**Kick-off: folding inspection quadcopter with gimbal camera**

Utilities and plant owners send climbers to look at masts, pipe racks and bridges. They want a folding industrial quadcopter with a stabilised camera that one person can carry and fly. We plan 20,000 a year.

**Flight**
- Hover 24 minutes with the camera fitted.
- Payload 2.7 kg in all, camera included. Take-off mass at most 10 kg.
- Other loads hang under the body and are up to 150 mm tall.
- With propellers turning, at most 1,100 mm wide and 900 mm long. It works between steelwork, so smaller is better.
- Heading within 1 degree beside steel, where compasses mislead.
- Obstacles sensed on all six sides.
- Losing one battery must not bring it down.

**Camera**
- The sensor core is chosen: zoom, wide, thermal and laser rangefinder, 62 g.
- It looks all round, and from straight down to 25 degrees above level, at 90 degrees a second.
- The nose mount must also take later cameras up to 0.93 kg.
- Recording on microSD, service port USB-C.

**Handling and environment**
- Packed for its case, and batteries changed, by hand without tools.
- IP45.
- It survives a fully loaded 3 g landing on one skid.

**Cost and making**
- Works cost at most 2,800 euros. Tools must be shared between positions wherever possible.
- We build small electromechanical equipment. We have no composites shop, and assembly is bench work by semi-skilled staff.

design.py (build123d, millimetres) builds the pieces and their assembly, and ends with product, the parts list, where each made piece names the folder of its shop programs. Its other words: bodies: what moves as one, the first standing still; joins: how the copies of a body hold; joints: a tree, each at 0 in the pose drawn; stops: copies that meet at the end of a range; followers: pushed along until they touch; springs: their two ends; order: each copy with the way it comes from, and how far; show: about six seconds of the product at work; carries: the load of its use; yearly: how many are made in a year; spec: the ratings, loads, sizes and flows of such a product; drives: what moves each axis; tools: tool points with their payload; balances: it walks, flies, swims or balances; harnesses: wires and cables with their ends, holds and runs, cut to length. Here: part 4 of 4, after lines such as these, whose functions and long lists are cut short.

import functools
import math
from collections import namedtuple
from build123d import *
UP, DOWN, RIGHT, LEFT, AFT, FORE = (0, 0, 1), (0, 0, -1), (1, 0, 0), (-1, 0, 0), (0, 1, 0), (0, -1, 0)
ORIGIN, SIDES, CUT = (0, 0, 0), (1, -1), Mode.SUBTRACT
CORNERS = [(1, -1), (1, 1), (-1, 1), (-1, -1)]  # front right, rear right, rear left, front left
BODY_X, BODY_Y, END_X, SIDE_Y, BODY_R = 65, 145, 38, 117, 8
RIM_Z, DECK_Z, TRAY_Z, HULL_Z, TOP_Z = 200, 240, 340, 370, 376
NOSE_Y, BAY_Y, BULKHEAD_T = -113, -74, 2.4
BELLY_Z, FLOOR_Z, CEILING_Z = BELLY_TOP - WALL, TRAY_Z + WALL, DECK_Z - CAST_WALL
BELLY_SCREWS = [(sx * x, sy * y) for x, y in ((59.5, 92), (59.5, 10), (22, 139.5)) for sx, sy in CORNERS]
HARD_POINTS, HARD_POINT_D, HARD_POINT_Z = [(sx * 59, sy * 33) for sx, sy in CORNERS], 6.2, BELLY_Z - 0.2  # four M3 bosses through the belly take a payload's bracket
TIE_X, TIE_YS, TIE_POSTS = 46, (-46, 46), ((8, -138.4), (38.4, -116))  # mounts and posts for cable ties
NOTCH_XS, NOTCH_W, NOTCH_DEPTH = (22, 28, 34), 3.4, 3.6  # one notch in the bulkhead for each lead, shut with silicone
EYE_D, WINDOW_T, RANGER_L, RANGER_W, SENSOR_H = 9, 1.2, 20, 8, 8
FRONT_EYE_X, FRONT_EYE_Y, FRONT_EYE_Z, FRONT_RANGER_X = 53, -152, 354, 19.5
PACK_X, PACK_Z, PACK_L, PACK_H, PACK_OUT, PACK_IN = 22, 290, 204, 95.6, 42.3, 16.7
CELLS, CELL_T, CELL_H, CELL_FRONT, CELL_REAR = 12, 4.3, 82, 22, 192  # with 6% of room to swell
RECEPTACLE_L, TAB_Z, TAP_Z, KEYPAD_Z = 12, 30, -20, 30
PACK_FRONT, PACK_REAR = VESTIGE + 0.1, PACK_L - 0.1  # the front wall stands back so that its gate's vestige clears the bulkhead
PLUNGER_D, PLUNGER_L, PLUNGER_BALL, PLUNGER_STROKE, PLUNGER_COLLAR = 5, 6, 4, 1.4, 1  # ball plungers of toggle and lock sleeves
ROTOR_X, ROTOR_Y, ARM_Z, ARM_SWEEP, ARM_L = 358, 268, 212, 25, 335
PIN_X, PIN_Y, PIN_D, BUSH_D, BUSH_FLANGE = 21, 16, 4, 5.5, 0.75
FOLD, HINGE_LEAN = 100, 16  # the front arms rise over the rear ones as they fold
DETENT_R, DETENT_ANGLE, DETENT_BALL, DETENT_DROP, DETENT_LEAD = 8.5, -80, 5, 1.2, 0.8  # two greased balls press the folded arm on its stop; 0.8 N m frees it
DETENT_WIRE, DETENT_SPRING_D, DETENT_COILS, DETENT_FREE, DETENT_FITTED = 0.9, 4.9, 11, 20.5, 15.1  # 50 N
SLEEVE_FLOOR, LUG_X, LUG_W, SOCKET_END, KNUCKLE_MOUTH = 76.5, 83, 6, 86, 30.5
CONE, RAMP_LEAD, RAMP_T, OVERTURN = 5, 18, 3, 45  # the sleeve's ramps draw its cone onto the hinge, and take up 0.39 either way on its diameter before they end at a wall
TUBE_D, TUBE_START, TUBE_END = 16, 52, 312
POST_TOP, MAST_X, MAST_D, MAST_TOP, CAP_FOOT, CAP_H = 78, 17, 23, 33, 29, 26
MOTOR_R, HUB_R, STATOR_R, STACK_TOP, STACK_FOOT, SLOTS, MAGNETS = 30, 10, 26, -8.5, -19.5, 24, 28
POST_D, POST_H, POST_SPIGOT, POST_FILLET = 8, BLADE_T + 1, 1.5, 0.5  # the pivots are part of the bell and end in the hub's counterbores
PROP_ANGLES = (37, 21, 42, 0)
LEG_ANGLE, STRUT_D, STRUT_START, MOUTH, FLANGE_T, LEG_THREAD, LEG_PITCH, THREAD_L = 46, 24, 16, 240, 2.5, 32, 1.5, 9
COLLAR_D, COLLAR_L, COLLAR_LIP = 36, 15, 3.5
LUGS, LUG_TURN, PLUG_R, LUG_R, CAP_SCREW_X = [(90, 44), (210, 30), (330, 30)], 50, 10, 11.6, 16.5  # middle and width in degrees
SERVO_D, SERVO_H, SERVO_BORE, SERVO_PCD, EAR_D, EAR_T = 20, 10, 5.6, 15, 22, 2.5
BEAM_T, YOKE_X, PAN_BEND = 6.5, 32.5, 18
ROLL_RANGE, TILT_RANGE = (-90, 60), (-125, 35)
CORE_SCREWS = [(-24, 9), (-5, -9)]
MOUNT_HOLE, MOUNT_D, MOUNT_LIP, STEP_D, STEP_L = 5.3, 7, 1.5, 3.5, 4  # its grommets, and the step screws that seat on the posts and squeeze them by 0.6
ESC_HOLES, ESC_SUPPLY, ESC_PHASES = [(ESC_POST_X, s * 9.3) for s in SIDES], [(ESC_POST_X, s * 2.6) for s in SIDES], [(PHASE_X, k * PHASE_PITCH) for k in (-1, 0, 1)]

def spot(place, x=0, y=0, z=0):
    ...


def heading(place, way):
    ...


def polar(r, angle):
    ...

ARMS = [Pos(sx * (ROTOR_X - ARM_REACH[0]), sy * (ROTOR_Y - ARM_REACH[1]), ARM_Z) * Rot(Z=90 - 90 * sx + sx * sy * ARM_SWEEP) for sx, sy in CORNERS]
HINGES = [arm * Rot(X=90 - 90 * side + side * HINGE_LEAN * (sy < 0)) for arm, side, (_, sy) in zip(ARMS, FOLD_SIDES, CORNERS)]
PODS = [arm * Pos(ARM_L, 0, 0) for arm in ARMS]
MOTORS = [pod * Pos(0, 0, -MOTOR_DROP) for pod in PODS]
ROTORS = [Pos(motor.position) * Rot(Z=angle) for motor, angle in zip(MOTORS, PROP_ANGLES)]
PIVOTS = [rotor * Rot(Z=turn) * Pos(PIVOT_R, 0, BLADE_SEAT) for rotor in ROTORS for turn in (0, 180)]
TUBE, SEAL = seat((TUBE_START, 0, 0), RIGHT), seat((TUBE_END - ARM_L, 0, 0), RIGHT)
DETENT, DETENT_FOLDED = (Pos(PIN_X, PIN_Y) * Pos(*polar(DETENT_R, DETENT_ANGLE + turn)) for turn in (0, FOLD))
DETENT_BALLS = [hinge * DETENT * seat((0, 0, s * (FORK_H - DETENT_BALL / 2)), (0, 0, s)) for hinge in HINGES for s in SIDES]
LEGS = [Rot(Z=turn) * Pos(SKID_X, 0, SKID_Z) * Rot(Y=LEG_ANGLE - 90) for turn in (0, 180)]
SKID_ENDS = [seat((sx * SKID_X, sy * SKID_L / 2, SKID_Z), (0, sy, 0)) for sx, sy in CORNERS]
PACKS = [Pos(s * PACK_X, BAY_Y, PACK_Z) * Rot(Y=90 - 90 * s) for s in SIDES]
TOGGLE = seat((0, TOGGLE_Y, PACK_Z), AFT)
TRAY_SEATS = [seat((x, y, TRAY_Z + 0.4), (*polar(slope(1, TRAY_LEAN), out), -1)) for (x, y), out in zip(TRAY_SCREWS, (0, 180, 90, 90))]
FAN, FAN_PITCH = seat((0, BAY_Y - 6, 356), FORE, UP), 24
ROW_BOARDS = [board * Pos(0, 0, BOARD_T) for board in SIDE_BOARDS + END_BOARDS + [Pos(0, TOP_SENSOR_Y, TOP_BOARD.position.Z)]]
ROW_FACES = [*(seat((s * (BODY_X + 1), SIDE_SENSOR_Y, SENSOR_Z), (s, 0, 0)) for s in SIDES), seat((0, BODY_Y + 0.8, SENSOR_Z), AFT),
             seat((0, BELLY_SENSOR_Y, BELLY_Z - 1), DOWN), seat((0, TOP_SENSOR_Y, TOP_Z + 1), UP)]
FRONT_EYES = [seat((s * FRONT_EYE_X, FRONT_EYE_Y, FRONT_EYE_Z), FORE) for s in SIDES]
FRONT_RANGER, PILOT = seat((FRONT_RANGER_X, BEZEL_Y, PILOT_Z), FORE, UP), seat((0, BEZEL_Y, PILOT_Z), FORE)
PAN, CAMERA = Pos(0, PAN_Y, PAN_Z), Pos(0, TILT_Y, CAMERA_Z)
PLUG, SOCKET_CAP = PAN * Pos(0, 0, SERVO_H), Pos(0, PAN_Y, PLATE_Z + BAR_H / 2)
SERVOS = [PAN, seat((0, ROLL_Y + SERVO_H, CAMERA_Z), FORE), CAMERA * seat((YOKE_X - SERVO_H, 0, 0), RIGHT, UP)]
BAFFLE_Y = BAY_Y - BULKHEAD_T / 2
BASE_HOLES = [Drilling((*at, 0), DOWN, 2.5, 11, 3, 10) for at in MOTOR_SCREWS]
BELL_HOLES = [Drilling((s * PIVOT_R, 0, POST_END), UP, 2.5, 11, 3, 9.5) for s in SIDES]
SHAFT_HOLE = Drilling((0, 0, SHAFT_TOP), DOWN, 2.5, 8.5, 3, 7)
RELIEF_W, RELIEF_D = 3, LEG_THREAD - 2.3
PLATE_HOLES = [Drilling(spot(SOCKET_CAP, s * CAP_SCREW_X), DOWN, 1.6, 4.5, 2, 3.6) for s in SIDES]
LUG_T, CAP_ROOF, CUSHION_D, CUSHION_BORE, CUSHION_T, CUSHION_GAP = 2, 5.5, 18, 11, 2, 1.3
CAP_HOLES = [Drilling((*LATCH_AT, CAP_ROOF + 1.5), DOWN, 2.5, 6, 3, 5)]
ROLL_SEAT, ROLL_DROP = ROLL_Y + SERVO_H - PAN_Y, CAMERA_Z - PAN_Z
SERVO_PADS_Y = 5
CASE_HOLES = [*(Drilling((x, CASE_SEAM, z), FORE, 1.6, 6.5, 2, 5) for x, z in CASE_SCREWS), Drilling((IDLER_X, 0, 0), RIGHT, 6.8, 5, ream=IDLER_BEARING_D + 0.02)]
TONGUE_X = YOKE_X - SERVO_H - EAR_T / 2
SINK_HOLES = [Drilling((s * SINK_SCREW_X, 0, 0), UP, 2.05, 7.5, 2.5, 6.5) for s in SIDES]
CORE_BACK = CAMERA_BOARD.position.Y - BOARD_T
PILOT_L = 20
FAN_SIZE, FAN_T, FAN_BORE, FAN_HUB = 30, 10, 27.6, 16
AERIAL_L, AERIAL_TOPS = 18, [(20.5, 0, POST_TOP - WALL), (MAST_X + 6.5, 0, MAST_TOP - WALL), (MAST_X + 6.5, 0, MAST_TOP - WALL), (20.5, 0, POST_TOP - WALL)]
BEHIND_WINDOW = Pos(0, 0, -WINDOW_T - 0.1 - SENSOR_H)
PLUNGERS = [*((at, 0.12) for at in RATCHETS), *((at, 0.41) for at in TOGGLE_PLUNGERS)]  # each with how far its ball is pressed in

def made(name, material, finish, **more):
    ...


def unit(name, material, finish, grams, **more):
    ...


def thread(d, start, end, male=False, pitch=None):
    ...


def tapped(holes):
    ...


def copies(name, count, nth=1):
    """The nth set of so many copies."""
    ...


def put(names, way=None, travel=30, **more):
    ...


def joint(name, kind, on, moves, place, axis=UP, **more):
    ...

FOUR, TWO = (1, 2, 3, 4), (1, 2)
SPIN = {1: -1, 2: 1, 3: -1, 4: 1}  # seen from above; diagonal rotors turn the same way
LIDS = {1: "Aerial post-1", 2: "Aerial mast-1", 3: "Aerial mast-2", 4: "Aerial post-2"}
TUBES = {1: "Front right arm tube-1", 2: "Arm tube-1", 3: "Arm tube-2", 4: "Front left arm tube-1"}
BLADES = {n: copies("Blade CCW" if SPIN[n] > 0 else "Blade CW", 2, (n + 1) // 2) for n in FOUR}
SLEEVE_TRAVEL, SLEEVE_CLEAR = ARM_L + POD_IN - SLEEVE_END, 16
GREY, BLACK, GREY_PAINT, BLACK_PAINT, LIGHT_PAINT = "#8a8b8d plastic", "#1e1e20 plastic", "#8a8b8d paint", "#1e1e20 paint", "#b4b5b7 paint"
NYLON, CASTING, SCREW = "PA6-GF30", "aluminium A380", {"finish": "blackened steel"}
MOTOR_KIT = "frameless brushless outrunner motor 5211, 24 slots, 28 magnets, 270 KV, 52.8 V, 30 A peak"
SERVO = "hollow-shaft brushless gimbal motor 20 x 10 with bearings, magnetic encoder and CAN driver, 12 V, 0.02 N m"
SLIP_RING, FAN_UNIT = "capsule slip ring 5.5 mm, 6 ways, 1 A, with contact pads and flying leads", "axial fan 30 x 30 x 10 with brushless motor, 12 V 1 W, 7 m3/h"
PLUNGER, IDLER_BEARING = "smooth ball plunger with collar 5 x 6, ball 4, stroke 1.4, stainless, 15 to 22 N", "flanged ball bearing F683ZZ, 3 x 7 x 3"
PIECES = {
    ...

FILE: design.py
    **made("Motor base", CASTING, BLACK_PAINT, threads=tapped(BASE_HOLES)), **made("Motor bell", CASTING, "#17602c paint", threads=tapped(BELL_HOLES)),
    **made("Motor shaft", "stainless steel 420", "stainless steel", threads=tapped([SHAFT_HOLE])),
    **made("Blade hub", CASTING, BLACK_PAINT), **made("Blade CW", NYLON, BLACK), **made("Blade CCW", NYLON, BLACK),
    **made("Leg socket", CASTING, GREY_PAINT, threads=[thread(LEG_THREAD, ORIGIN, (0, 0, THREAD_L), True, LEG_PITCH)]),
    **made("Leg collar", "aluminium 6061-T6", "grey anodised", threads=[thread(LEG_THREAD, (0, 0, COLLAR_L), (0, 0, COLLAR_LIP + RELIEF_W), False, LEG_PITCH)]),
    **made("Leg plug", "aluminium 6061-T6", "black anodised"), **made("Skid tee", NYLON, "#c4c5c7 plastic"), **made("Strut ferrule", "aluminium 6063-T6", "black anodised"),
    **made("Skid foot", "rubber EPDM", "#c4c5c7 rubber"), **made("Skid plug", NYLON, BLACK),
    **made("Gimbal bracket", CASTING, LIGHT_PAINT), **made("Damped plate", CASTING, "#3c3d40 paint", threads=tapped(PLATE_HOLES)), **made("Damper", "silicone", "#dcdcdc rubber"),
    **made("Socket cap", CASTING, BLACK_PAINT, threads=tapped(CAP_HOLES)), **made("Coupling plug", CASTING, BLACK_PAINT), **made("Cushion", "foam", "black rubber"),
    **made("Pan arm", CASTING, BLACK_PAINT), **made("Pan arm cover", "PC-ABS", BLACK), **made("Yoke", CASTING, BLACK_PAINT), **made("Yoke cover", "PC-ABS", BLACK),
    **made("Camera case", CASTING, "#6c6d70 paint", threads=tapped(CASE_HOLES)), **made("Camera back", CASTING, "#3c3d40 paint"),
    **made("Roll grommet", "silicone", "black rubber"), **made("Tilt grommet", "silicone", "black rubber"),
    **made("Heat sink", "aluminium 6063-T6", "black anodised", threads=tapped(SINK_HOLES)),
    **{name: entry for title in ("Power board", "Vision board", "Flight controller", "Radio board", "Side sensor board", "End sensor board", "Top board", "Speed controller", "Pack board", "Camera board")
       for name, entry in made(title, "FR4", "green").items()},
    **{name: unit(f"roll-wrapped carbon fibre tube 16 x 14 x 260, ends slotted {how}", "carbon fibre", "#242426 plastic", 19)
       for name, how in (("Arm tube", "in line"), ("Front right arm tube", f"{HINGE_LEAN} degrees apart to the left"), ("Front left arm tube", f"{HINGE_LEAN} degrees apart to the right"))},
    "Plunger body": unit(PLUNGER, "stainless steel", "stainless steel", 0.4), "Plunger ball": unit(PLUNGER, "hardened stainless steel", "stainless steel", 0.26),
    "Strut": unit("roll-wrapped carbon fibre tube 23.9 x 22 x 221.5, ground outside", "carbon fibre", "#242426 plastic", 24),
    "Skid": unit("roll-wrapped carbon fibre tube 22 x 20 x 204", "carbon fibre", "#242426 plastic", 21),
    "Stator": unit(MOTOR_KIT, "copper on silicon steel", "copper", 132), "Magnet ring": unit(MOTOR_KIT, "steel ring with neodymium magnets", "#1c7a36 paint", 56),
    "Base mesh": unit("etched steel mesh, 264 degrees of a ring 40 x 52 x 0.2, openings 0.5", "stainless steel", "stainless steel", 0.5),
    "Bell mesh": unit("etched steel mesh ring 16 x 50 x 0.2, openings 0.5", "stainless steel", "stainless steel", 1.4),
    "Gimbal motor stator": unit(SERVO, "aluminium and copper", "black anodised", 7, threads=[thread(2, (s * SERVO_PCD / 2, 0, 0), (s * SERVO_PCD / 2, 0, 3.2)) for s in SIDES]),
    "Gimbal motor bell": unit(SERVO, "aluminium and steel", "black anodised", 6, threads=[thread(2, (*polar(SERVO_PCD / 2, 90 * k), SERVO_H), (*polar(SERVO_PCD / 2, 90 * k), 6.8)) for k in range(4)]),
    "Slip ring housing": unit(SLIP_RING, "stainless steel", "stainless steel", 1.5), "Slip ring rotor": unit(SLIP_RING, "gold-plated brass", "brass", 0.5),
    "Contact block": unit("spring contact block, 6 ways, 2 A", "LCP with gold-plated contacts", BLACK, 0.5),
    "Coupling detent": unit("ball plunger M3 x 6", "stainless steel", "stainless steel", 0.3, threads=[thread(3, (0, 0, 0.2), (0, 0, 6.2), True)]),
    "Sensor core": unit("four-sensor camera core: zoom, wide, thermal and laser rangefinder, 3.3 V 2 W", "aluminium and glass", BLACK, 62,
                        threads=[thread(2, (x, CORE_BACK, z), (x, CORE_BACK - 6, z)) for x, z in CORE_SCREWS]),
    "Zoom window": unit("coated glass window 26 x 1.2", "glass", "#15171c glass", 1.6), "Thermal window": unit("germanium window 17 x 1.2", "germanium", "#1c1a1c paint", 1.4),
    "Wide window": unit("coated glass window 4.5 x 1.2", "glass", "#15171c glass", 0.05), "Rangefinder window": unit("band-pass glass window 15 x 8 x 1.2", "glass", "#f0f0e6 glass", 0.4),
    "Stereo camera": unit("global-shutter camera module 8.5 x 8.5, LVDS, trigger and address pins, 3.3 V 0.15 W", "LCP and glass", BLACK, 0.9),
    "Infrared ranger": unit("infrared time-of-flight ranger module, 8 m, I2C, 3.3 V 0.1 W", "LCP and glass", BLACK, 1.2),
    "Pilot camera": unit("pilot camera module 19 x 19, 145 degrees, LVDS, 3.3 V 0.5 W", "LCP and glass", BLACK, 8),
    "Link aerial": unit("dual-band aerial 2.4 and 5.8 GHz, 18 x 8 x 2, with coax lead", "ceramic", "#d8d2c0 plastic", 1),
    "Satellite aerial": unit("helical multi-band GNSS aerial 19 x 25, with coax lead", "PC and copper", "#23c440 plastic", 9),
    "Vision processor": unit("vision processor BGA-144 13 x 13 with 1 GB of DRAM in its package, 3 W", "epoxy", BLACK, 0.6),
    "Thermal pad": unit("thermal pad 13 x 13 x 1", "silicone", "#9aa4b0 rubber", 0.4), "Controller pad": unit("thermal pad 20 x 5 x 1", "silicone", "#9aa4b0 rubber", 0.25),
    "Fan frame": unit(FAN_UNIT, "pbt, glass-filled", BLACK, 5.2), "Fan rotor": unit(FAN_UNIT, "pbt, glass-filled", "dark grey plastic", 3),
    "Cell stack": unit("lithium polymer pouch cell stack 12S, 5935 mAh, 274 Wh, 52.8 V full", "lithium polymer cells", "aluminium", 1150),
    "Blade header": unit("blade battery connector, header, 2 x 60 A and 3 data, staggered", "PBT and plated copper", "brass", 9),
    "Blade receptacle": unit("blade battery connector, receptacle with floating sprung contacts, 2 x 60 A and 3 data", "PBT and plated copper", BLACK, 10),
    "Pack keypad": unit("membrane keypad with charge-check button and lamp, 20 x 12", "PET", "dark grey plastic", 0.3),
    "Inlet membrane": unit("self-adhesive water-repellent polyester vent mesh 17 x 18 x 0.2", "PET", BLACK, 0.05), "Outlet membrane": unit("self-adhesive water-repellent polyester vent mesh 32 x 8 x 0.2", "PET", BLACK, 0.05),
    "Bearing spring": unit("bearing preload wave washer 6.1 x 8.6, 1.4 free, 0.6 fitted, 15 N/mm", "spring steel", "stainless steel", 0.03),
    "Mount screw": unit("step screw M2.5 x 5, shoulder 3.5 x 4, head 6.5", "stainless steel", "stainless steel", 0.8, threads=[thread(2.5, (0, 0, -STEP_L), (0, 0, -STEP_L - 5), True)]),
    "Tie mount": unit("self-adhesive cable tie mount 10 x 10", "PA6", "white plastic", 0.2), "Soft mount": unit("silicone vibration grommet M2.5", "silicone", "#3a6ac8 rubber", 0.1),
    "Hinge bush": unit("flanged plain bush 4 x 5.5 x 6, flange 9.5 x 0.75", "acetal (POM)", "#d8c878 plastic", 0.1), "Blade washer": unit("PTFE washer 9.1 x 16 x 0.5", "PTFE", "white plastic", 0.15),
    "Toggle screw": unit("shoulder screw 4 x 6, M3, 12.9", "alloy steel 12.9", "blackened steel", 1.7, threads=[thread(3, ORIGIN, (0, 0, -7), True)]),
    "Rotor bearing outer ring": {"bought": "BEARING 696"}, "Rotor bearing inner ring": {"bought": "BEARING 696"},
    "Idler bearing outer ring": unit(IDLER_BEARING, "bearing steel", "stainless steel", 0.4), "Idler bearing inner ring": unit(IDLER_BEARING, "bearing steel", "stainless steel", 0.13),
    "Root dowel": {"bought": "ISO2338 3x8"}, "Key pin": {"bought": "ISO2338 2.5x6"}, "Detent ball": {"bought": "BALL 5"},
    "Hinge pin": {"bought": "ISO2338 4x32"}, "Idler pin": {"bought": "ISO2338 3x10"}, "Collar O-ring": {"bought": "ORING 24x1.5"}, "Toggle insert": {"bought": "INSERT M3x6"},
    "Toggle spring": unit("wave washer 4.3 x 8, 1 free, 0.5 fitted, 120 N/mm", "spring steel", "stainless steel", 0.04),
    "Blade spring": unit("light wave washer 8.4 x 15, 1.2 free, 0.5 fitted, 30 N/mm", "spring steel", "stainless steel", 0.1), "Shaft washer": unit("large washer 3.2 x 9 x 0.8, ISO 7093", "stainless steel", "stainless steel", 0.35),
    **{name + " screw": {"bought": size, **SCREW} for size, names in {
        "ISO4762 M3x10": ["Root"], "ISO7380 M3x6": ["Shaft"], "ISO7380 M3x8": ["Hull", "Bracket"], "ISO7380 M3x10": ["Blade", "Socket"], "ISO7380 M3x12": ["Motor"],
        "ISO7380 M2.5x6": ["Sink", "Chassis board"], "ISO7380 M2.5x8": ["Belly"], "ISO7045 M2x5": ["Cap", "Gimbal motor", "Controller"], "ISO7045 M2x10": ["Core"], "ISO7045 M2x16": ["Case"],
        "TAPPING 2.2x6.5": ["Top", "Tray", "Hull board", "Lid"], "TAPPING 2.2x16": ["Fan"], "TAPPING 2.9x9.5": ["Spine", "Nose"]}.items() for name in names},
}

BODIES = {
    "fuselage": [], "toggle": ["Toggle-1", *copies("Plunger body", 2, 3)], "fan": ["Fan rotor-1"],
    "pan arm": ["Pan arm-1", "Pan arm cover-1", "Access plug-1", "Roll grommet-1", "Slip ring rotor-1", *copies("Gimbal motor stator", 2), *copies("Gimbal motor screw", 2, 1), *copies("Gimbal motor screw", 2, 3)],
    "yoke": ["Yoke-1", *copies("Yoke cover", 2), "Gimbal motor bell-2", "Gimbal motor bell-3", "Idler pin-1", "Idler bearing inner ring-1", *copies("Gimbal motor screw", 2, 4), *copies("Gimbal motor screw", 2, 6)],
    "camera": ["Camera case-1", "Camera back-1", "Card door-1", "Tilt grommet-1", "Camera board-1", "Sensor core-1", "Gimbal motor stator-3", "Idler bearing outer ring-1", "Zoom window-1", "Thermal window-1", "Wide window-1",
               "Rangefinder window-1", *copies("Gimbal motor screw", 2, 5), *copies("Core screw", 2), *copies("Case screw", 4)],
}
SENSOR_BOARDS = ["Side sensor board-1", "Side sensor board-2", "End sensor board-1", "End sensor board-2", "Top board-1"]
SENSOR_SHELLS = ["Hull-1", "Hull-1", "Hull-1", "Belly cover-1", "Top cover-1", "Nose-1"]
CAMERA_WINDOWS = ["Zoom window-1", "Thermal window-1", "Wide window-1", "Rangefinder window-1"]
JOINS = [
    *([part, on, "solder"] for n, on in enumerate(SENSOR_BOARDS, 1) for part in (*copies("Stereo camera", 2, n), f"Infrared ranger-{n}")),
    *([part, on, "glue"] for n, on in enumerate(SENSOR_SHELLS, 1) for part in (*copies("Camera window", 2, n), f"Ranger window-{n}")),
    *([part, "Nose-1", "glue"] for part in (*copies("Stereo camera", 2, 6), "Infrared ranger-6", "Pilot camera-1", "Pilot window-1")),
    *([part, "Hull-1", "glue"] for part in SENSOR_BOARDS[:3]),  # a dab of silicone in each slot, cut to change the board
    *([part, "Top cover-1", "glue"] for part in (*copies("Inlet membrane", 2), "Beacon lens-1")), ["Beacon lens-2", "Belly cover-1", "glue"],
    *([part, "Top cover-1", "press"] for part in copies("Port cover", 2) + copies("Grille", 2)),
    ["Toggle insert-1", "Spine-1", "press"],  # knurled, and set with heat
    *([part, "Hull-1", "glue"] for part in ("Top gasket-1", *copies("Nose gasket", 2), *copies("Header gasket", 2), *copies("Outlet membrane", 2))),
    *([part, "Chassis-1", "glue"] for part in ("Deck gasket-1", *copies("Outlet membrane", 2, 2))), ["Belly gasket-1", "Belly cover-1", "glue"],
    ["Vision processor-1", "Vision board-1", "solder"], *([part, "Camera case-1", "glue"] for part in CAMERA_WINDOWS),
    ["Thermal pad-1", "Heat sink-1", "glue"], ["Cushion-1", "Socket cap-1", "glue"], *([part, "Chassis-1", "glue"] for part in copies("Tie mount", 4)),  # self-adhesive
    *([part, on, "snap"] for part in copies("Damper", 4) for on in ("Gimbal bracket-1", "Damped plate-1")),
    ["Contact block-1", "Socket cap-1", "glue"], ["Slip ring housing-1", "Coupling plug-1", "glue"], ["Slip ring rotor-1", "Gimbal motor stator-1", "glue"],
    ["Pan arm cover-1", "Pan arm-1", "glue"], *([part, "Yoke-1", "glue"] for part in copies("Yoke cover", 2)),  # adhesive tape, peeled to reach the motors' screws
    ["Roll grommet-1", "Pan arm-1", "press"], ["Tilt grommet-1", "Camera back-1", "press"], ["Access plug-1", "Pan arm-1", "press"], ["Card door-1", "Camera back-1", "press"],
    ["Camera case-1", "Camera back-1", "glue"],  # a bead of sealant in the seam
    *([f"Light barrier-{n}", f"Infrared ranger-{n}", "glue"] for n in range(1, 6)), *([part, "Chassis-1", "press"] for part in copies("Root dowel", 8)),
    ["Idler pin-1", "Yoke-1", "press"], ["Idler bearing outer ring-1", "Camera case-1", "glue"],  # the pin is h8 and slides in the inner ring
    ["Toggle screw-1", "Toggle insert-1", "glue"], ["Coupling detent-1", "Socket cap-1", "glue"],  # threadlocker
    *([part, "Chassis-1", "glue"] for part in (*copies("Root screw", 16), *copies("Socket screw", 8), *copies("Bracket screw", 2), *copies("Mount screw", 4))),  # threadlocker
]
JOINTS = [
    joint("pan", "hinge", "fuselage", "pan arm", PAN, range=[-320, 320]),
    joint("roll", "hinge", "pan arm", "yoke", SERVOS[1], range=ROLL_RANGE),
    joint("tilt", "hinge", "yoke", "camera", SERVOS[2], DOWN, range=TILT_RANGE),
    joint("pack lock", "hinge", "fuselage", "toggle", TOGGLE, range=[0, 90], holds_by=["Plunger ball-5", "Pack lid-1"]),
    joint("fan", "hinge", "fuselage", "fan", FAN),
]
STOPS = [{"joint": name, "at": at, "between": pair} for name, ends, pair in (("pack lock", (0, 90), ["Toggle-1", "Spine-1"]), ("roll", ROLL_RANGE, ["Yoke-1", "Pan arm-1"]), ("tilt", TILT_RANGE, ["Camera case-1", "Yoke-1"]))
         for at in ends]
FOLLOWERS, SPRINGS = [], []

for n, (place, pressed) in enumerate(PLUNGERS, 1):
    body, holder, catch = (f"arm {n}", f"Knuckle-{n}", f"Lock sleeve-{n}") if n in FOUR else ("toggle", "Toggle-1", f"Pack lid-{n - 4}")
    BODIES[f"plunger {n}"] = [f"Plunger ball-{n}"]
    JOINS += [[f"Plunger body-{n}", holder, "press"]]
    JOINTS += [joint(f"plunger {n}", "slide", body, f"plunger {n}", place, range=[pressed - PLUNGER_STROKE, pressed])]
    FOLLOWERS += [{"joint": f"plunger {n}", "between": [f"Plunger ball-{n}", catch], "toward": 1}]

for n, pack in zip(TWO, PACKS):
    BODIES[f"pack {n}"] = [f"{name}-{n}" for name in ("Pack lid", "Pack shell", "Cell stack", "Pack board", "Blade receptacle", "Pack keypad")]
    JOINS += [[f"{a}-{n}", f"{b}-{n}", how] for a, b, how in (("Pack shell", "Pack lid", "weld"), ("Cell stack", "Pack lid", "glue"), ("Cell stack", "Pack board", "solder"),
                                                              ("Blade receptacle", "Pack board", "solder"), ("Blade receptacle", "Pack lid", "glue"), ("Blade receptacle", "Pack shell", "glue"),  # potted
                                                              ("Pack keypad", "Pack lid", "glue"))] + [[f"Blade header-{n}", "Power board-1", "solder"]]
    JOINS += [*([f"{name}-{n}", f"Strut-{n}", "glue"] for name in ("Leg plug", "Skid tee", "Strut ferrule")), *([part, f"Skid-{n}", "glue"] for part in (f"Skid tee-{n}", *copies("Skid plug", 2, n))),
              *([part, f"Skid-{n}", "press"] for part in copies("Skid foot", 2, n))]
    JOINTS += [joint(f"pack {n}", "slide", "fuselage", f"pack {n}", pack, AFT, range=[0, PACK_L + 20], comes_out=True, after={"pack lock": 90})]
    STOPS += [{"joint": f"pack {n}", "at": 0, "between": [f"Blade receptacle-{n}", f"Blade header-{n}"]}]


def stowed(n):
    """Sleeve undone, blades laid together and turned in line with the arm."""
    along = ARMS[n - 1].orientation.Z - PROP_ANGLES[n - 1] - 90
    return {f"sleeve {n}.turn": 90, f"sleeve {n}.slide": SLEEVE_CLEAR, f"blade {n}a": 90, f"blade {n}b": -90, f"rotor {n}": round(along)}


for n, hinge, rotor in zip(FOUR, HINGES, ROTORS):
    rear, outer, inner = n in (2, 3), copies("Rotor bearing outer ring", 2, n), copies("Rotor bearing inner ring", 2, n)
    BODIES[f"arm {n}"] = [*(f"{name}-{n}" for name in ("Knuckle", "Knuckle grommet", "Key pin", "Detent spring", "Plunger body", "Pod", "Pod gasket", "Cable seal", "Motor seat", "Lead grommet", "Controller pad",
                                                        "Speed controller", "Link aerial", "Light pipe", "Pod lens", "Motor base", "Base mesh", "Stator")), TUBES[n], LIDS[n], f"Pod lens-{n + 4}", *copies("Controller screw", 2, n),
                          *copies("Hinge bush", 2, n), *copies("Lid screw", 2, n), *copies("Motor screw", 4, n), *outer, *[f"Satellite aerial-{n - 1}", f"Aerial cap-{n - 1}"] * rear]
    BODIES[f"sleeve {n}"] = [f"Lock sleeve-{n}", f"Sleeve cap-{n}"]
    BODIES[f"rotor {n}"] = [*(f"{name}-{n}" for name in ("Motor bell", "Bell mesh", "Magnet ring", "Motor shaft", "Bearing spring", "Shaft washer", "Shaft screw", "Blade hub")), *inner,
                            *(part for name in ("Blade washer", "Blade spring", "Blade screw") for part in copies(name, 2, n))]
    JOINS += [[f"{a}-{n}", f"{b}-{n}", how] for a, b, how in (("Key pin", "Knuckle", "press"), ("Motor seat", "Pod", "glue"), ("Pod gasket", "Pod", "glue"), ("Controller pad", "Motor seat", "glue"), ("Pod lens", "Pod", "glue"),
                                                              ("Stator", "Motor base", "glue"), ("Magnet ring", "Motor bell", "glue"), ("Base mesh", "Motor base", "glue"), ("Bell mesh", "Motor bell", "glue"), ("Motor shaft", "Motor bell", "press"), ("Hinge pin", "Arm root", "press"),
                                                              ("Sleeve cap", "Lock sleeve", "glue"), ("Cable seal", "Pod", "press"), ("Knuckle grommet", "Knuckle", "press"), ("Lead grommet", "Pod", "press"))]
    JOINS += [[TUBES[n], f"Knuckle-{n}", "glue"], [TUBES[n], f"Pod-{n}", "glue"], [f"Light pipe-{n}", LIDS[n], "glue"]]
    JOINS += [[f"Link aerial-{n}", LIDS[n], "glue"], [f"Pod lens-{n + 4}", LIDS[n], "glue"], [f"Grommet-{n}", "Chassis-1", "press"], *[[f"Aerial cap-{n - 1}", LIDS[n], "glue"]] * rear,
              *([part, f"Knuckle-{n}", "press"] for part in copies("Hinge bush", 2, n)), *([part, f"Motor base-{n}", "press"] for part in outer)]
    JOINS += [[f"Shaft screw-{n}", f"Motor shaft-{n}", "glue"], *([part, f"Motor bell-{n}", "glue"] for part in copies("Blade screw", 2, n)),
              *([part, f"Motor base-{n}", "glue"] for part in copies("Motor screw", 4, n)), *([part, f"Motor seat-{n}", "glue"] for part in copies("Controller screw", 2, n))]  # threadlocker
    front = {2: 1, 3: 4}.get(n)
    # The sleeve's quarter turn also draws it along its ramps
    JOINTS += [joint(f"fold {n}", "hinge", "fuselage", f"arm {n}", hinge * Pos(PIN_X, PIN_Y, 0), range=[0, FOLD], holds_by=[f"Lock sleeve-{n}", f"Arm root-{n}"],
                     after={**stowed(n), **({**stowed(front), f"fold {front}": FOLD} if rear else {})}),
               joint(f"sleeve {n}", "turn-slide", f"arm {n}", f"sleeve {n}", hinge * Pos(SLEEVE_FLOOR, 0, 0), RIGHT, range={"turn": [0, 90], "slide": [0, SLEEVE_TRAVEL]},
                     after={f"sleeve {n}.turn": 90}, holds_by=[f"Sleeve cap-{n}", TUBES[n]]),
               joint(f"rotor {n}", "hinge", f"arm {n}", f"rotor {n}", rotor)]
    STOPS += [{"joint": f"fold {n}", "at": at, "between": [f"Knuckle-{n}", f"Arm root-{n}"]} for at in (0, FOLD)]
    balls = [(f"detent {n}{letter}", *rest) for letter, *rest in zip("ab", copies("Detent ball", 2, n), DETENT_BALLS[2 * n - 2:])]
    SPRINGS += [{"copy": f"Detent spring-{n}", **{end: [name, spot(hinge * DETENT, z=s * DETENT_FITTED / 2)] for end, (name, *_), s in zip(("from", "to"), balls, SIDES)}}]
    for name, copy, place in balls:
        BODIES[name] = [copy]
        JOINTS += [joint(name, "slide", f"arm {n}", name, place, range=[0, DETENT_DROP])]
        FOLLOWERS += [{"joint": name, "between": [copy, f"Arm root-{n}"], "toward": 1}]
    for letter, blade, pivot, spring in zip("ab", BLADES[n], PIVOTS[2 * n - 2:], copies("Blade spring", 2, n)):
        BODIES[f"blade {n}{letter}"] = [blade]
        JOINTS += [joint(f"blade {n}{letter}", "hinge", f"rotor {n}", f"blade {n}{letter}", pivot * Pos(0, 0, -POST_H / 2), range=[-90, 90], holds_by=[spring, blade])]
        STOPS += [{"joint": f"blade {n}{letter}", "at": at, "between": [blade, f"Blade hub-{n}"]} for at in (-90, 90)]


def motor_steps(n):
    top, bottom = zip(copies("Rotor bearing outer ring", 2, n), copies("Rotor bearing inner ring", 2, n))
    return [{"group": f"bell {n}", "steps": [put(f"Motor bell-{n}"), put(f"Motor shaft-{n}", UP), put(f"Bell mesh-{n}", UP), put(f"Magnet ring-{n}", UP)]},
            {"group": f"motor {n}", "steps": [put(f"Motor base-{n}"), put(f"Base mesh-{n}", DOWN), put(list(top), UP), put(list(bottom), DOWN), put(f"Stator-{n}", DOWN), put(f"@bell {n}", DOWN),
                                              put(f"Bearing spring-{n}", UP), put(f"Shaft washer-{n}", UP), put(f"Shaft screw-{n}", UP)]}]


def arm_steps(n):
    out, pin, (upper, lower), (over, under) = heading(ARMS[n - 1], RIGHT), heading(HINGES[n - 1], UP), copies("Hinge bush", 2, n), copies("Detent ball", 2, n)
    return [*motor_steps(n), {"group": f"pod {n}", "steps": [put(f"Pod-{n}"), put(f"Cable seal-{n}", heading(ARMS[n - 1], LEFT), 45), put(f"Pod lens-{n}", out), put(f"Motor seat-{n}", UP, 40)]},
            {"group": f"arm {n}", "steps": [put(f"Knuckle-{n}"), put([upper, f"Plunger body-{n}", f"Plunger ball-{n}"], pin), put(lower, heading(HINGES[n - 1], DOWN)), put(f"Knuckle grommet-{n}", out, 60),
                                            put(f"Key pin-{n}", heading(HINGES[n - 1], AFT)), put(TUBES[n], out, 50),
                                            put(f"Lock sleeve-{n}", path=[tuple(Vector(out) * far) for far in (RAMP_LEAD / 4, TUBE_END)], lead=RAMP_LEAD, at=spot(ARMS[n - 1]), aside={f"Plunger ball-{n}": heading(HINGES[n - 1], DOWN)}),
                                            put(f"Sleeve cap-{n}", out, TUBE_END), put(f"@pod {n}", out, 50), put(f"@motor {n}", DOWN), put(copies("Motor screw", 4, n), UP, 50), put([f"Lead grommet-{n}", f"Controller pad-{n}"], UP, 50),
                                            put(f"Speed controller-{n}", UP, 50), put(copies("Controller screw", 2, n), UP, 50), put(f"Pod gasket-{n}", UP),
                                            put(f"Detent spring-{n}", pin), put(over, pin), put(under, heading(HINGES[n - 1], DOWN))]},
            put(copies("Root dowel", 2, n), out), put(f"Arm root-{n}", out), put(copies("Root screw", 4, n), out, 70), put(f"Grommet-{n}", heading(ARMS[n - 1], LEFT), 14),
            put(f"@arm {n}", out, 50), put(f"Hinge pin-{n}", pin, 40)]


def lid_steps(n):
    return [{"group": f"lid {n}", "steps": [put(LIDS[n]), put(f"Pod lens-{n + 4}", UP), put([f"Link aerial-{n}", f"Light pipe-{n}"], DOWN, 80),
                                            *[put(f"Satellite aerial-{n - 1}", UP), put(f"Aerial cap-{n - 1}", UP, 40)] * (n in (2, 3))]},
            put(f"@lid {n}", UP), put(copies("Lid screw", 2, n), UP)]


def propeller_steps(n):
    return [put(copies("Blade washer", 2, n), DOWN), put(BLADES[n], DOWN), put(copies("Blade spring", 2, n), DOWN), put(f"Blade hub-{n}", DOWN), put(copies("Blade screw", 2, n), DOWN)]


def leg_steps(n):
    up, down, (first, second) = heading(LEGS[n - 1], UP), heading(LEGS[n - 1], DOWN), SKID_ENDS[2 * n - 2:2 * n]
    ends = [put(f"{name}-{2 * n - 1 + k}", heading(end, UP)) for k, end in enumerate((first, second)) for name in ("Skid foot", "Skid plug")]
    return [{"group": f"leg {n}", "steps": [put(f"Skid tee-{n}"), put(f"Skid-{n}", FORE, 140), *ends, put(f"Strut-{n}", up), put(f"Strut ferrule-{n}", up, MOUTH), put(f"Leg collar-{n}", up),
                                            put(f"Collar O-ring-{n}", up), put(f"Leg plug-{n}", up, 45)]},
            put(f"@leg {n}", down, 50)]


def pack_steps(n):
    out = heading(PACKS[n - 1], RIGHT)
    return [{"group": f"cells {n}", "steps": [put(f"Pack board-{n}"), put(f"Blade receptacle-{n}", FORE), put(f"Cell stack-{n}", AFT)]},
            {"group": f"pack {n}", "steps": [put(f"Pack lid-{n}"), put(f"@cells {n}", out), put(f"Pack keypad-{n}", AFT), put(f"Pack shell-{n}", out, 50)]},
            put(f"@pack {n}", AFT, PACK_L + 30)]


def sensor_steps(n):
    return [{"group": f"sensors {n}", "steps": [put(SENSOR_BOARDS[n - 1]), put([*copies("Stereo camera", 2, n), f"Infrared ranger-{n}"], heading(ROW_BOARDS[n - 1], UP))]}]


def window_step(n):
    return put(copies("Camera window", 2, n), heading([*ROW_FACES, PILOT][n - 1], UP))


def ranger_steps(n):
    return [put(f"{name}-{n}", heading(ROW_FACES[n - 1], UP)) for name in ("Light barrier", "Ranger window")]


ORDER = [
    put("Chassis-1"), put(copies("Tie mount", 4), DOWN, 45), put("Deck gasket-1", UP),
    *(put(part, path=[(-s * 4, 0, 0), (0, 0, -30)]) for part, s in zip(copies("Outlet membrane", 2, 2), SIDES)),
    {"group": "spine", "steps": [put("Spine-1"), put("Toggle insert-1", AFT)]}, put("@spine", UP), put(copies("Spine screw", 3), DOWN, 50),
    *(step for n, s in zip(TWO, SIDES) for step in (put(f"Leg socket-{n}", (s, 0, 0)), put(copies("Socket screw", 4, n), (s, 0, 0)))),
    *(step for n in FOUR for step in arm_steps(n)),
    *(step for n in range(1, 6) for step in sensor_steps(n)),
    {"group": "hull", "steps": [put("Hull-1"), *map(window_step, (1, 2, 3)), put(copies("Nose gasket", 2) + copies("Header gasket", 2), FORE, 55),
                                *(put(part, path=[(0, -4, 0), (0, 0, 20)]) for part in copies("Outlet membrane", 2))]},
    put("@hull", UP, 110), put(copies("Spine screw", 3, 2) + copies("Hull screw", 2), UP, 140),
    *(put(f"@sensors {n}", UP, 40) for n in (1, 2, 3)),
    {"group": "power", "steps": [put("Power board-1"), put(copies("Blade header", 2), AFT)]}, put("@power", path=[(0, -25, 0), (0, 0, 130)]), put(copies("Hull board screw", 4), FORE, 80),
    {"group": "sink", "steps": [put("Heat sink-1"), put("Thermal pad-1", DOWN)]},
    {"group": "vision", "steps": [put("Vision board-1"), put("Vision processor-1", UP), put("@sink", UP), put(copies("Sink screw", 2), DOWN)]},
    put("@vision", UP, 40), put(copies("Hull board screw", 4, 2), UP), put("@sensors 5", UP), put(copies("Hull board screw", 4, 3), UP),
    put(["Fan frame-1", "Fan rotor-1"], FORE, 50), put(copies("Fan screw", 2), FORE, 50),
    {"group": "flight", "steps": [put("Flight controller-1"), put(copies("Soft mount", 4), UP)]}, put("@flight", DOWN, 40), put(copies("Mount screw", 4), DOWN, 40),
    put("Radio board-1", DOWN, 40), put("@sensors 4", DOWN), put(copies("Chassis board screw", 6), DOWN, 40),
    *(step for n in FOUR for step in lid_steps(n)),
    {"group": "nose", "steps": [put("Nose-1"), window_step(6), put(["Pilot window-1", "Ranger window-6"], FORE), put([*copies("Stereo camera", 2, 6), "Infrared ranger-6", "Pilot camera-1"], AFT, 45)]},
    put("@nose", FORE, 45), put(copies("Nose screw", 2), FORE, 40), put("Top gasket-1", UP),
    {"group": "top", "steps": [put("Top cover-1"), window_step(5), put("Beacon lens-1", UP), put(copies("Inlet membrane", 2), DOWN, 40)]},
    put("@top", UP, 40), put(copies("Top screw", 4), UP), *(put(part, heading(place, UP), 150) for part, place in zip(copies("Tray screw", 4), TRAY_SEATS)), put(copies("Grille", 2) + copies("Port cover", 2), UP),
    {"group": "belly", "steps": [put("Belly cover-1"), window_step(4), put("Beacon lens-2", DOWN), put("Belly gasket-1", UP)]}, put("@belly", DOWN, 50), put(copies("Belly screw", len(BELLY_SCREWS)), DOWN),
    *(step for n in range(1, 6) for step in ranger_steps(n)),
    {"group": "socket cap", "steps": [put("Socket cap-1"), put("Contact block-1", UP), put("Cushion-1", DOWN)]},
    {"group": "plate", "steps": [put("Damped plate-1"), put("@socket cap", UP), put(copies("Cap screw", 2), UP)]},
    {"group": "bracket", "steps": [put("Gimbal bracket-1"), put(copies("Damper", 4), DOWN), put("@plate", DOWN)]}, put("@bracket", FORE), put(copies("Bracket screw", 2), FORE),
    *(step for n in TWO for step in leg_steps(n)),
    {"group": "case", "steps": [put("Camera case-1"), put(CAMERA_WINDOWS, FORE), put(["Idler bearing outer ring-1", "Idler bearing inner ring-1"], LEFT)]},
    {"group": "camera", "steps": [put("Camera back-1"), put("Tilt grommet-1", RIGHT), put(["Gimbal motor stator-3", "Gimbal motor bell-3"], RIGHT), put(copies("Gimbal motor screw", 2, 5), LEFT), put("Camera board-1", FORE, 45),
                                  put("Sensor core-1", FORE, 45), put(copies("Core screw", 2), AFT), put("@case", FORE, 45), put(copies("Case screw", 4), AFT), put("Card door-1", AFT)]},
    {"group": "yoke", "steps": [put("Yoke-1"), put(["Gimbal motor stator-2", "Gimbal motor bell-2"], AFT), put(copies("Gimbal motor screw", 2, 4), FORE), put("@camera", FORE, 45),
                                put("Idler pin-1", LEFT), put(copies("Gimbal motor screw", 2, 6), RIGHT)]},
    {"group": "gimbal", "steps": [put("Pan arm-1"), put("Roll grommet-1", FORE), put(["Gimbal motor stator-1", "Gimbal motor bell-1"], UP), put(copies("Gimbal motor screw", 2, 1), DOWN), put("Coupling plug-1", UP),
                                  put(copies("Gimbal motor screw", 2, 2), UP), put(["Slip ring housing-1", "Slip ring rotor-1"], UP), put("@yoke", FORE, 60), put(copies("Gimbal motor screw", 2, 3), AFT),
                                  put("Access plug-1", DOWN, 10), put("Pan arm cover-1", (0, 1, 1)), put("Yoke cover-1", (1, 1, 0), 10), put("Yoke cover-2", (-1, 1, 0), 10)]},
    put("@gimbal", DOWN, 20, turn={"at": spot(PAN), "axis": UP, "angle": LUG_TURN}), put("Coupling detent-1", UP, 10),
    *(step for n in FOUR for step in propeller_steps(n)),
    *(step for n in TWO for step in pack_steps(n)),
    {"group": "toggle", "steps": [put("Toggle-1"), *(put([f"Plunger body-{n}", f"Plunger ball-{n}"], FORE) for n in (5, 6))]}, put("@toggle", AFT), put("Toggle spring-1", AFT), put("Toggle screw-1", AFT),
]


# Wiring

PINOUTS = {name: nets.split() for name, nets in {
    "motor bus": "MOTOR_H MOTOR_L", "fan": "+12V GND", "keypad": "KEY LAMP GND",
    "flight": "+12V GND CAN_H CAN_L LINK_P LINK_N MOTOR_H MOTOR_L", "radio": "+12V GND CAN_H CAN_L LINK_P LINK_N",
    "vision": "+12V GND CAN_H CAN_L LINK_P LINK_N VIDEO_P VIDEO_N KEY WAKE", "gimbal": "+12V GND CAN_H CAN_L VIDEO_P VIDEO_N",
    "ranger": "+3V3 GND SCL SDA", "eye": "+3V3 GND SCL SDA EYE_P EYE_N SYNC", "row": "+3V3 GND SCL SDA EYE1_P EYE1_N EYE2_P EYE2_N SYNC",
    "top": "+3V3 GND SCL SDA EYE1_P EYE1_N EYE2_P EYE2_N SYNC USB_P USB_N KEY WAKE"}.items()}
OUTLET_XS = (8, 24, -24, -8)  # each arm's outlet on the power board
# Pinout, place, turn, family and prefix of its video nets and its channel of the I2C switch
VISION_SOCKETS = {"feed": ("vision", (33, -34), 90, "GH", ""), "right": ("row", (33, 5), 90, "GH", "RIGHT_"), "left": ("row", (-33, 5), -90, "GH", "LEFT_"), "rear": ("row", (12, 51), 0, "GH", "REAR_"),
                  "belly": ("row", (-33, -34), -90, "GH", "BELLY_"), "top": ("top", (-4, 34), 0, "GH", "TOP_"), "right eye": ("eye", (24, -48), 90, "SH", "FRONT1_"),
                  "left eye": ("eye", (-24, -48), -90, "SH", "FRONT2_"), "ranger": ("ranger", (24, -36), 90, "SH", "PILOT_"), "pilot": ("eye", (-24, -35), -90, "SH", "PILOT_")}
COLOURS = ["red", "black", "white", "blue", "yellow", "green", "orange", "violet", "brown", "grey", "pink", "white", "blue"]


def on_board(copy, number, **more):
    return {"board": copy, "ref": f"J{number}", **more}


def on_vision(name):
    return on_board("Vision board-1", list(VISION_SOCKETS).index(name) + 1, keyed="label and length")


def on_unit(copy, place, at, out, row, by="lead", **more):
    return {"on": copy, "by": by, "at": spot(place, *at), "out": heading(place, out), "row": heading(place, row), **more}


def stuck(copy, at, along, place=Location(), by="tape"):
    return {"by": by, "on": copy, "at": spot(place, *at), "along": heading(place, along)}


def tied(copy, at, along):
    return {"tie": copy, "at": at, "along": along}


def own_net(net, prefix):
    """Its name on a board where each socket has a fuse, an I2C channel and video lanes of its own."""
    return prefix + net.lstrip("+") if prefix and net.startswith(("+12V", "SCL", "SDA", "EYE")) else net


def pin_to_pin(nets, start, end, size, amps, prefixes=("", ""), skip=0):
    return [[">".join(dict.fromkeys(own_net(net, prefix) for prefix in prefixes)), f"{start}.{k + 1}", f"{end}.{k + 1}", f"{size} {COLOURS[k]}", amps if k < 2 else 0.02]
            for k, net in enumerate(nets) if k >= skip]


def link(name, after, pinout, start, end, way, amps, size="AWG28 PTFE", prefixes=("", ""), **holds):
    """A lead of twisted wires from one socket to another."""
    return {"name": name, "after": after, "ends": {"a": start, "b": end}, "holds": holds, "runs": [{"via": ["a", *way, "b"], "cover": "twisted"}],
            "wires": pin_to_pin(PINOUTS[pinout], "a", "b", size, amps, prefixes)}


def sensor_link(name, after, start, way, **holds):
    pinout, *_, prefix = VISION_SOCKETS[name]
    return link(f"Sensor lead, {name}", after, pinout, start, on_vision(name), way, 0.15, "AWG30 PTFE" if "SH" in VISION_SOCKETS[name] else "AWG28 PTFE", ("", prefix), **holds)


def notch(side, k):
    return stuck("Hull-1", (side * NOTCH_XS[k], BAFFLE_Y, HULL_Z - NOTCH_DEPTH / 2), AFT, by="glue")


def arm_harness(n):
    """Supply, motor bus and aerials in one sleeve; the slack for the fold lies in the chassis."""
    (s, rear), hinge, pod, controller = (CORNERS[n - 1][0], n in (2, 3)), HINGES[n - 1], PODS[n - 1], f"Speed controller-{n}"
    x, y, z = AERIAL_TOPS[n - 1]
    coax = {"exit": FORE, "keyed": "colour"}
    ends = {"outlet": on_board("Power board-1", 2 + n, fitted_in_place=True), "bus": on_board("Power board-1", 6 + n, fitted_in_place=True), "radio": on_board("Radio board-1", 1 + n, **coax),
            "plus": on_board(controller, 1, out=UP), "minus": on_board(controller, 2, out=UP), "signal": on_board(controller, 6),
            "aerial": on_unit(f"Link aerial-{n}", pod, (x, y, z - AERIAL_L), DOWN, AFT) if not rear else on_unit(f"Link aerial-{n}", pod, (x - 1, 2, z - AERIAL_L + 2), LEFT, AFT)}
    holds = {"deck": tied("Chassis-1", (s * (TIE_POSTS[1][0] - 5.4), TIE_POSTS[1][1], 232) if rear else (s * TIE_POSTS[0][0], TIE_POSTS[0][1] + 5.6, 245), DOWN), "pod": {"by": f"Cable seal-{n}", "at": spot(pod * SEAL, z=0.5), "along": heading(pod, RIGHT)},
             "lane": tied(f"Tie mount-{n + 1}", (s * TIE_X, TIE_YS[1], 231.4), AFT) if rear else stuck("Chassis-1", (s * 39, TIE_YS[0], 237.1), AFT)}
    loop = [(s * 46, 66, 220), (s * 28, 96, 210), (s * 36, 117, ARM_Z)] if rear else [(s * 8, -122, 216), (s * 18, -108, 210), (s * 38, -118, ARM_Z)]
    runs = [["outlet", 42 if rear else 39, "deck"], ["bus", 46 if rear else 51, "deck"], {"via": ["lane" if rear else "deck", ARM_LEADS[rear], *loop, *(spot(hinge, x) for x in (4, 40, 180, 290)), "pod"], "cover": "braid"},
            ["pod", 34, "plus"], ["pod", 34, "minus"], ["pod", 22, "signal"], ["pod", 90 if rear else 105, spot(pod, 2, 9, -4), spot(pod, 20, 4, -3), spot(pod, 14, -6, 6), "aerial"]]
    cables = [{"kind": "micro coax", "d": 1.13, "from": "radio", "to": "aerial"}]
    if rear:
        ends |= {"receiver": on_board("Radio board-1", 4 + n, **coax), "sky": on_unit(f"Satellite aerial-{n - 1}", pod, (MAST_X, 0, MAST_TOP), DOWN, AFT)}
        holds |= {"middle": tied(f"Tie mount-{n - 1}", (s * TIE_X, TIE_YS[0], 231.7), AFT)}
        runs += [{"via": ["deck", 85, (s * 40, -96, 221), "middle", 103, (s * 44, -18, 219), (s * 44, 18, 219), "lane"], "cover": "twisted"}, ["lane", 55, (s * 44, 34, 228), (s * 37, 50, 221), "radio"],
                 ["lane", 75, (s * 50, 32, 224), (s * 38, 60, 222), "receiver"], ["pod", 78, spot(pod, 2, -9, -4), spot(pod, 20, -4, 0), "sky"]]
        cables += [{"kind": "micro coax", "d": 1.13, "from": "receiver", "to": "sky"}]
    else:
        runs += [["deck", 124, (s * 16, -128, 256), (s * 20, -116, 236), (s * 36, -70, 235), "lane"], ["lane", 112, (s * 37, -20, 224), (s * 37, 30, 222), "radio"]]
    wires = [[f"ARM{n}>VBUS", "outlet.2", "plus.1", "AWG16 silicone red", 10], ["GND", "outlet.1", "minus.1", "AWG16 silicone black", 10],
             ["MOTOR_H", "bus.1", "signal.1", "AWG28 PTFE white", 0.05], ["MOTOR_L", "bus.2", "signal.2", "AWG28 PTFE blue", 0.05]]
    return {"name": f"Arm {n}", "after": "Chassis board screw-1", "ends": ends, "holds": holds, "runs": runs, "wires": wires, "cables": cables}


def phase_lead(n, k):
    """The grommet holds the motor's lead under its hole in the controller; it is soldered from above."""
    phase = "UVW"[k]
    ends = {"coil": on_unit(f"Stator-{n}", MOTORS[n - 1], (*ESC_PHASES[k], STACK_TOP + 1.8), UP, AFT), "pad": on_board(f"Speed controller-{n}", 3 + k, out=DOWN)}
    return {"name": f"Motor {n}, {phase}", "after": f"Speed controller-{n}", "ends": ends, "runs": [["coil", 21, "pad"]], "wires": [[phase, "coil.1", "pad.1", f"AWG14 silicone {COLOURS[3 + k]}", 14]]}

def gimbal_harness():
    """From the slip ring the supply and the bus go from motor to motor, through their hollow shafts, to the camera."""
    nets, size, chain = PINOUTS["gimbal"], "AWG32 PTFE", ["ring", "pan", "roll", "tilt", "camera"]
    ends = {"ring": on_unit("Slip ring rotor-1", PAN, ORIGIN, DOWN, RIGHT, pitch=0.7), "camera": on_board("Camera board-1", 1, fitted_in_place=True),
            **{axis: on_unit(f"Gimbal motor stator-{n}", SERVOS[n - 1], (0, SERVO_PADS_Y, 0), DOWN, RIGHT, "solder", pitch=0.9) for n, axis in enumerate(chain[1:4], 1)}}
    holds = {"fork": {"at": spot(PAN, 0, 13, -3.8), "along": heading(PAN, AFT)},
             "top": stuck("Pan arm-1", (0, 24, -3.8), AFT, PAN, "glue"), "back": stuck("Pan arm-1", (0, ROLL_SEAT + 2.7, ROLL_DROP + 24), DOWN, PAN, "glue"),
             "yoke": stuck("Yoke-1", (YOKE_X + 2.6, 28, 0), FORE, CAMERA, "glue"), "tongue": stuck("Camera back-1", (TONGUE_X - 1, 1.6, 0), LEFT, CAMERA, "glue")}
    roll = [spot(SERVOS[1], *at) for at in ((0, 3, -3), (0, 0, 1), (0, 0, 9), (3, 0, 13), (28, 0, 13))]
    tilt = [spot(SERVOS[2], *at) for at in ((0, -3, 13), (0, 0, 9))]
    for outside_camera in (ends["ring"], ends["pan"], ends["roll"], holds["top"], holds["back"], holds["yoke"]):
        outside_camera["after"] = "Gimbal motor screw-5"
    return {"name": "Gimbal", "after": "Camera board-1", "ends": ends, "holds": holds,
            "runs": [["ring", 15, spot(PAN, 0, 4, -4), "fork", 12, "top", 40, spot(PAN, 0, 42, -8), "back"], ["pan", 10, "fork"], ["back", 22, "roll"], ["back", 92, *roll, "yoke"], ["yoke", 45, *tilt, "tongue"],
                     ["tongue", 16, spot(CAMERA, 15, -2), "tilt"], ["tongue", 26, spot(CAMERA, 10, 2), "camera"]],
            "wires": [wire for start, end in zip(chain, chain[1:]) for wire in pin_to_pin(nets[:4], start, end, size, 0.5)] + pin_to_pin(nets, "ring", "camera", size, 0.02, skip=4)}


# 52.8 V full and 46 V on average, 24 A in hover, 39 A at 9.15 kg and 100 A for seconds: packs (50 A fuse, precharge and protection switches each), blade connectors, ideal diodes, a 20 A fuse for each arm, speed controllers, rotor motors
# The speed controllers stop braking above 55 V, and two suppressors clamp what is left
# 12 V, 1.7 A from the power board's main converter, by a fuse each: vision board, fan, and through the slip ring the three gimbal motors with their encoders and the camera
# Flight controller and radio board take 12 V through diodes from that converter or from a second one with its own fuse
# 3.3 V from a converter on each board with a processor; the vision board's (1 A) feeds the cameras and rangers by the sensor leads
# The flight controller commands the speed controllers on the motor bus, which stop when its commands cease; packs, gimbal, radio and vision share the other bus. There are no brakes and no stop button
# A pack stays off until it is home and the power button is held: 0.2 mA from its plus blade then reaches the wake blade through the power board's divider and the button, and the pack precharges the bus and closes its switches; held again, it opens them
ARM_LEADS = (420, 426)
HARNESSES = [
    *(phase_lead(n, k) for n in FOUR for k in range(3)), *map(arm_harness, FOUR), gimbal_harness(),
    link("Flight feed", "Chassis board screw-1", "flight", on_board("Power board-1", 11), on_board("Flight controller-1", 1), [50, "deck", 108, (14, -70, 226), (13, -34, 214)], 0.5, prefixes=("FLIGHT_", ""),
         deck=stuck("Chassis-1", (34.4, -99, 239), DOWN)),
    link("Radio feed", "Chassis board screw-1", "radio", on_board("Flight controller-1", 2), on_board("Radio board-1", 1), [35], 0.35),
    link("Gimbal feed", "Chassis board screw-1", "gimbal", on_board("Power board-1", 12), on_unit("Contact block-1", SOCKET_CAP, (0, 0, CAP_ROOF), UP, RIGHT, "JST SH 6", after="Bracket screw-1"),
         [50, "deck", 90, (-10, -104, 226), (0, -128, 203), "notch", 38], 0.5, prefixes=("PAYLOAD_", "PAYLOAD_"),
         deck=stuck("Chassis-1", (-34.4, -99, 239), DOWN), notch=stuck("Chassis-1", (0, 1 - BODY_Y, RIM_Z + 1.6), FORE, by="glue")),
    link("Vision feed", "Fan screw-1", "vision", on_board("Power board-1", 13), on_vision("feed"), [68, (32, -96, 350), "notch", 38], 0.6, prefixes=("VISION_", ""), notch=notch(1, 2)),
    link("Fan lead", "Fan screw-1", "fan", on_board("Power board-1", 14), on_unit("Fan frame-1", FAN, (-7, FAN_SIZE / 2, 3), AFT, RIGHT), [40], 0.08, prefixes=("FAN_", "FAN_")),
    *(sensor_link(name, "Hull board screw-5", on_board(copy, 1), [42]) for name, copy in zip(("right", "left"), SENSOR_BOARDS)),
    sensor_link("rear", "Hull board screw-5", on_board(SENSOR_BOARDS[2], 1), [50, "tray", 56], tray=stuck("Hull-1", (10, 80, FLOOR_Z + 1.5), FORE)),
    sensor_link("top", "Hull board screw-9", on_board("Top board-1", 1), [52]),
    sensor_link("belly", "Chassis board screw-1", on_board(SENSOR_BOARDS[3], 1), [45, "deck", 125, (0, -98, 250), (-14, -102, 290), "wall", 60, (-38, -88, 355), "notch", 38], notch=notch(-1, 2),
                deck=stuck("Chassis-1", (0, -80, CEILING_Z - 1.5), FORE), wall=stuck("Hull-1", (-43, BAY_Y - 4, 322), UP)),
    *(sensor_link(name, "Nose screw-1", on_unit(f"Stereo camera-{11 + k}", FRONT_EYES[k] * BEHIND_WINDOW, ORIGIN, DOWN, RIGHT), [84, (s * 50, -120, FRONT_EYE_Z), "notch", 25], notch=notch(s, 1))
      for k, (name, s) in enumerate(zip(("right eye", "left eye"), SIDES))),
    sensor_link("ranger", "Nose screw-1", on_unit("Infrared ranger-6", FRONT_RANGER * BEHIND_WINDOW, ORIGIN, DOWN, RIGHT), [74, "notch", 37], notch=notch(1, 0)),
    sensor_link("pilot", "Nose screw-1", on_unit("Pilot camera-1", PILOT, (0, 0, -WINDOW_T - 0.1 - PILOT_L), DOWN, RIGHT), [72, (-20, -100, 362), "notch", 38], notch=notch(-1, 0)),
    *(link(f"Keypad lead {n}", f"Pack keypad-{n}", "keypad", on_unit(f"Pack keypad-{n}", pack, (0, PACK_REAR, KEYPAD_Z), FORE, UP), on_board(f"Pack board-{n}", 3),
           [115, spot(pack, 2, 196, 40), "cells", 120, spot(pack, 0, 14, 44)], 0.01, "AWG30 PTFE", cells=stuck(f"Cell stack-{n}", (14.5, 110, CELL_H / 2 + 0.9), FORE, pack)) for n, pack in zip(TWO, PACKS)),
]


def flying(turns, **gimbal):
    return {"move": {**{f"rotor {n}": 360 * turns * SPIN[n] for n in FOUR}, **gimbal}, "seconds": 1.2, "steady": True}


def packing(turns):
    """After the flight: blades together, sleeves undone, front arms back, rear arms forward."""
    pose = {name: value + 360 * turns * SPIN[n] * name.startswith("rotor") for n in FOUR for name, value in stowed(n).items()}
    moves = [{name: value for name, value in pose.items() if name.endswith("slide") == last} for last in (False, True)]
    return [{"move": move, "seconds": 0.7} for move in moves + [{f"fold {n}": FOLD for n in pair} for pair in ((1, 4), (2, 3))]]


product = {
    "name": "Folding inspection quadcopter with gimbal camera",
    "yearly": 20000,
    "pieces": PIECES,
    "bodies": BODIES,
    "joins": JOINS,
    "joints": JOINTS,
    "stops": STOPS,
    "followers": FOLLOWERS,
    "springs": SPRINGS,
    # At 270 KV a motor gives 0.035 N m an amp; a propeller lifts 16 N at 6,600 rpm and 0.33 N m, 22 N (9.15 kg aloft) at 7,700 rpm and 0.45 N m, and 43 N at 10,700 rpm and 0.88 N m
    "drives": [*({"joint": f"rotor {n}", "by": [f"Stator-{n}", f"Magnet ring-{n}"], "rated": 0.49, "peak": 0.91, "speed": 6 * 10700} for n in FOUR),
               *({"joint": axis, "by": [f"Gimbal motor stator-{n}", f"Gimbal motor bell-{n}"], "rated": 0.02, "peak": 0.05, "speed": 90} for n, axis in enumerate(("pan", "roll", "tilt"), 1)),
               {"joint": "fan", "by": ["Fan frame-1", "Fan rotor-1"], "rated": 0.0004, "peak": 0.001, "speed": 6 * 8000}],
    "tools": [{"on": "Chassis-1", "at": [0, 0, HARD_POINT_Z], "payload_kg": 2.7}],  # in the middle of the four hard points
    "balances": True,
    "carries": [{"on": ["Damped plate-1"], "newtons": 9.1}, {"on": ["Chassis-1"], "newtons": 26.5}],
    "harnesses": HARNESSES,
    "order": ORDER,
    "show": [flying(3, pan=-70, tilt=-45), flying(6, pan=120, tilt=-100, roll=-40), flying(9, pan=280, tilt=20, roll=40), flying(12, pan=0, tilt=0, roll=0), *packing(12)],
    "spec": {"grams": 6700, "volts": 52.8, "watts": 1120, "run_hours": 0.4, "ip": 45,
             "loads": [{"on": f"Pod-{n}", "newtons": 40, "way": UP, "at": spot(motor)} for n, motor in zip(FOUR, MOTORS)]},
}
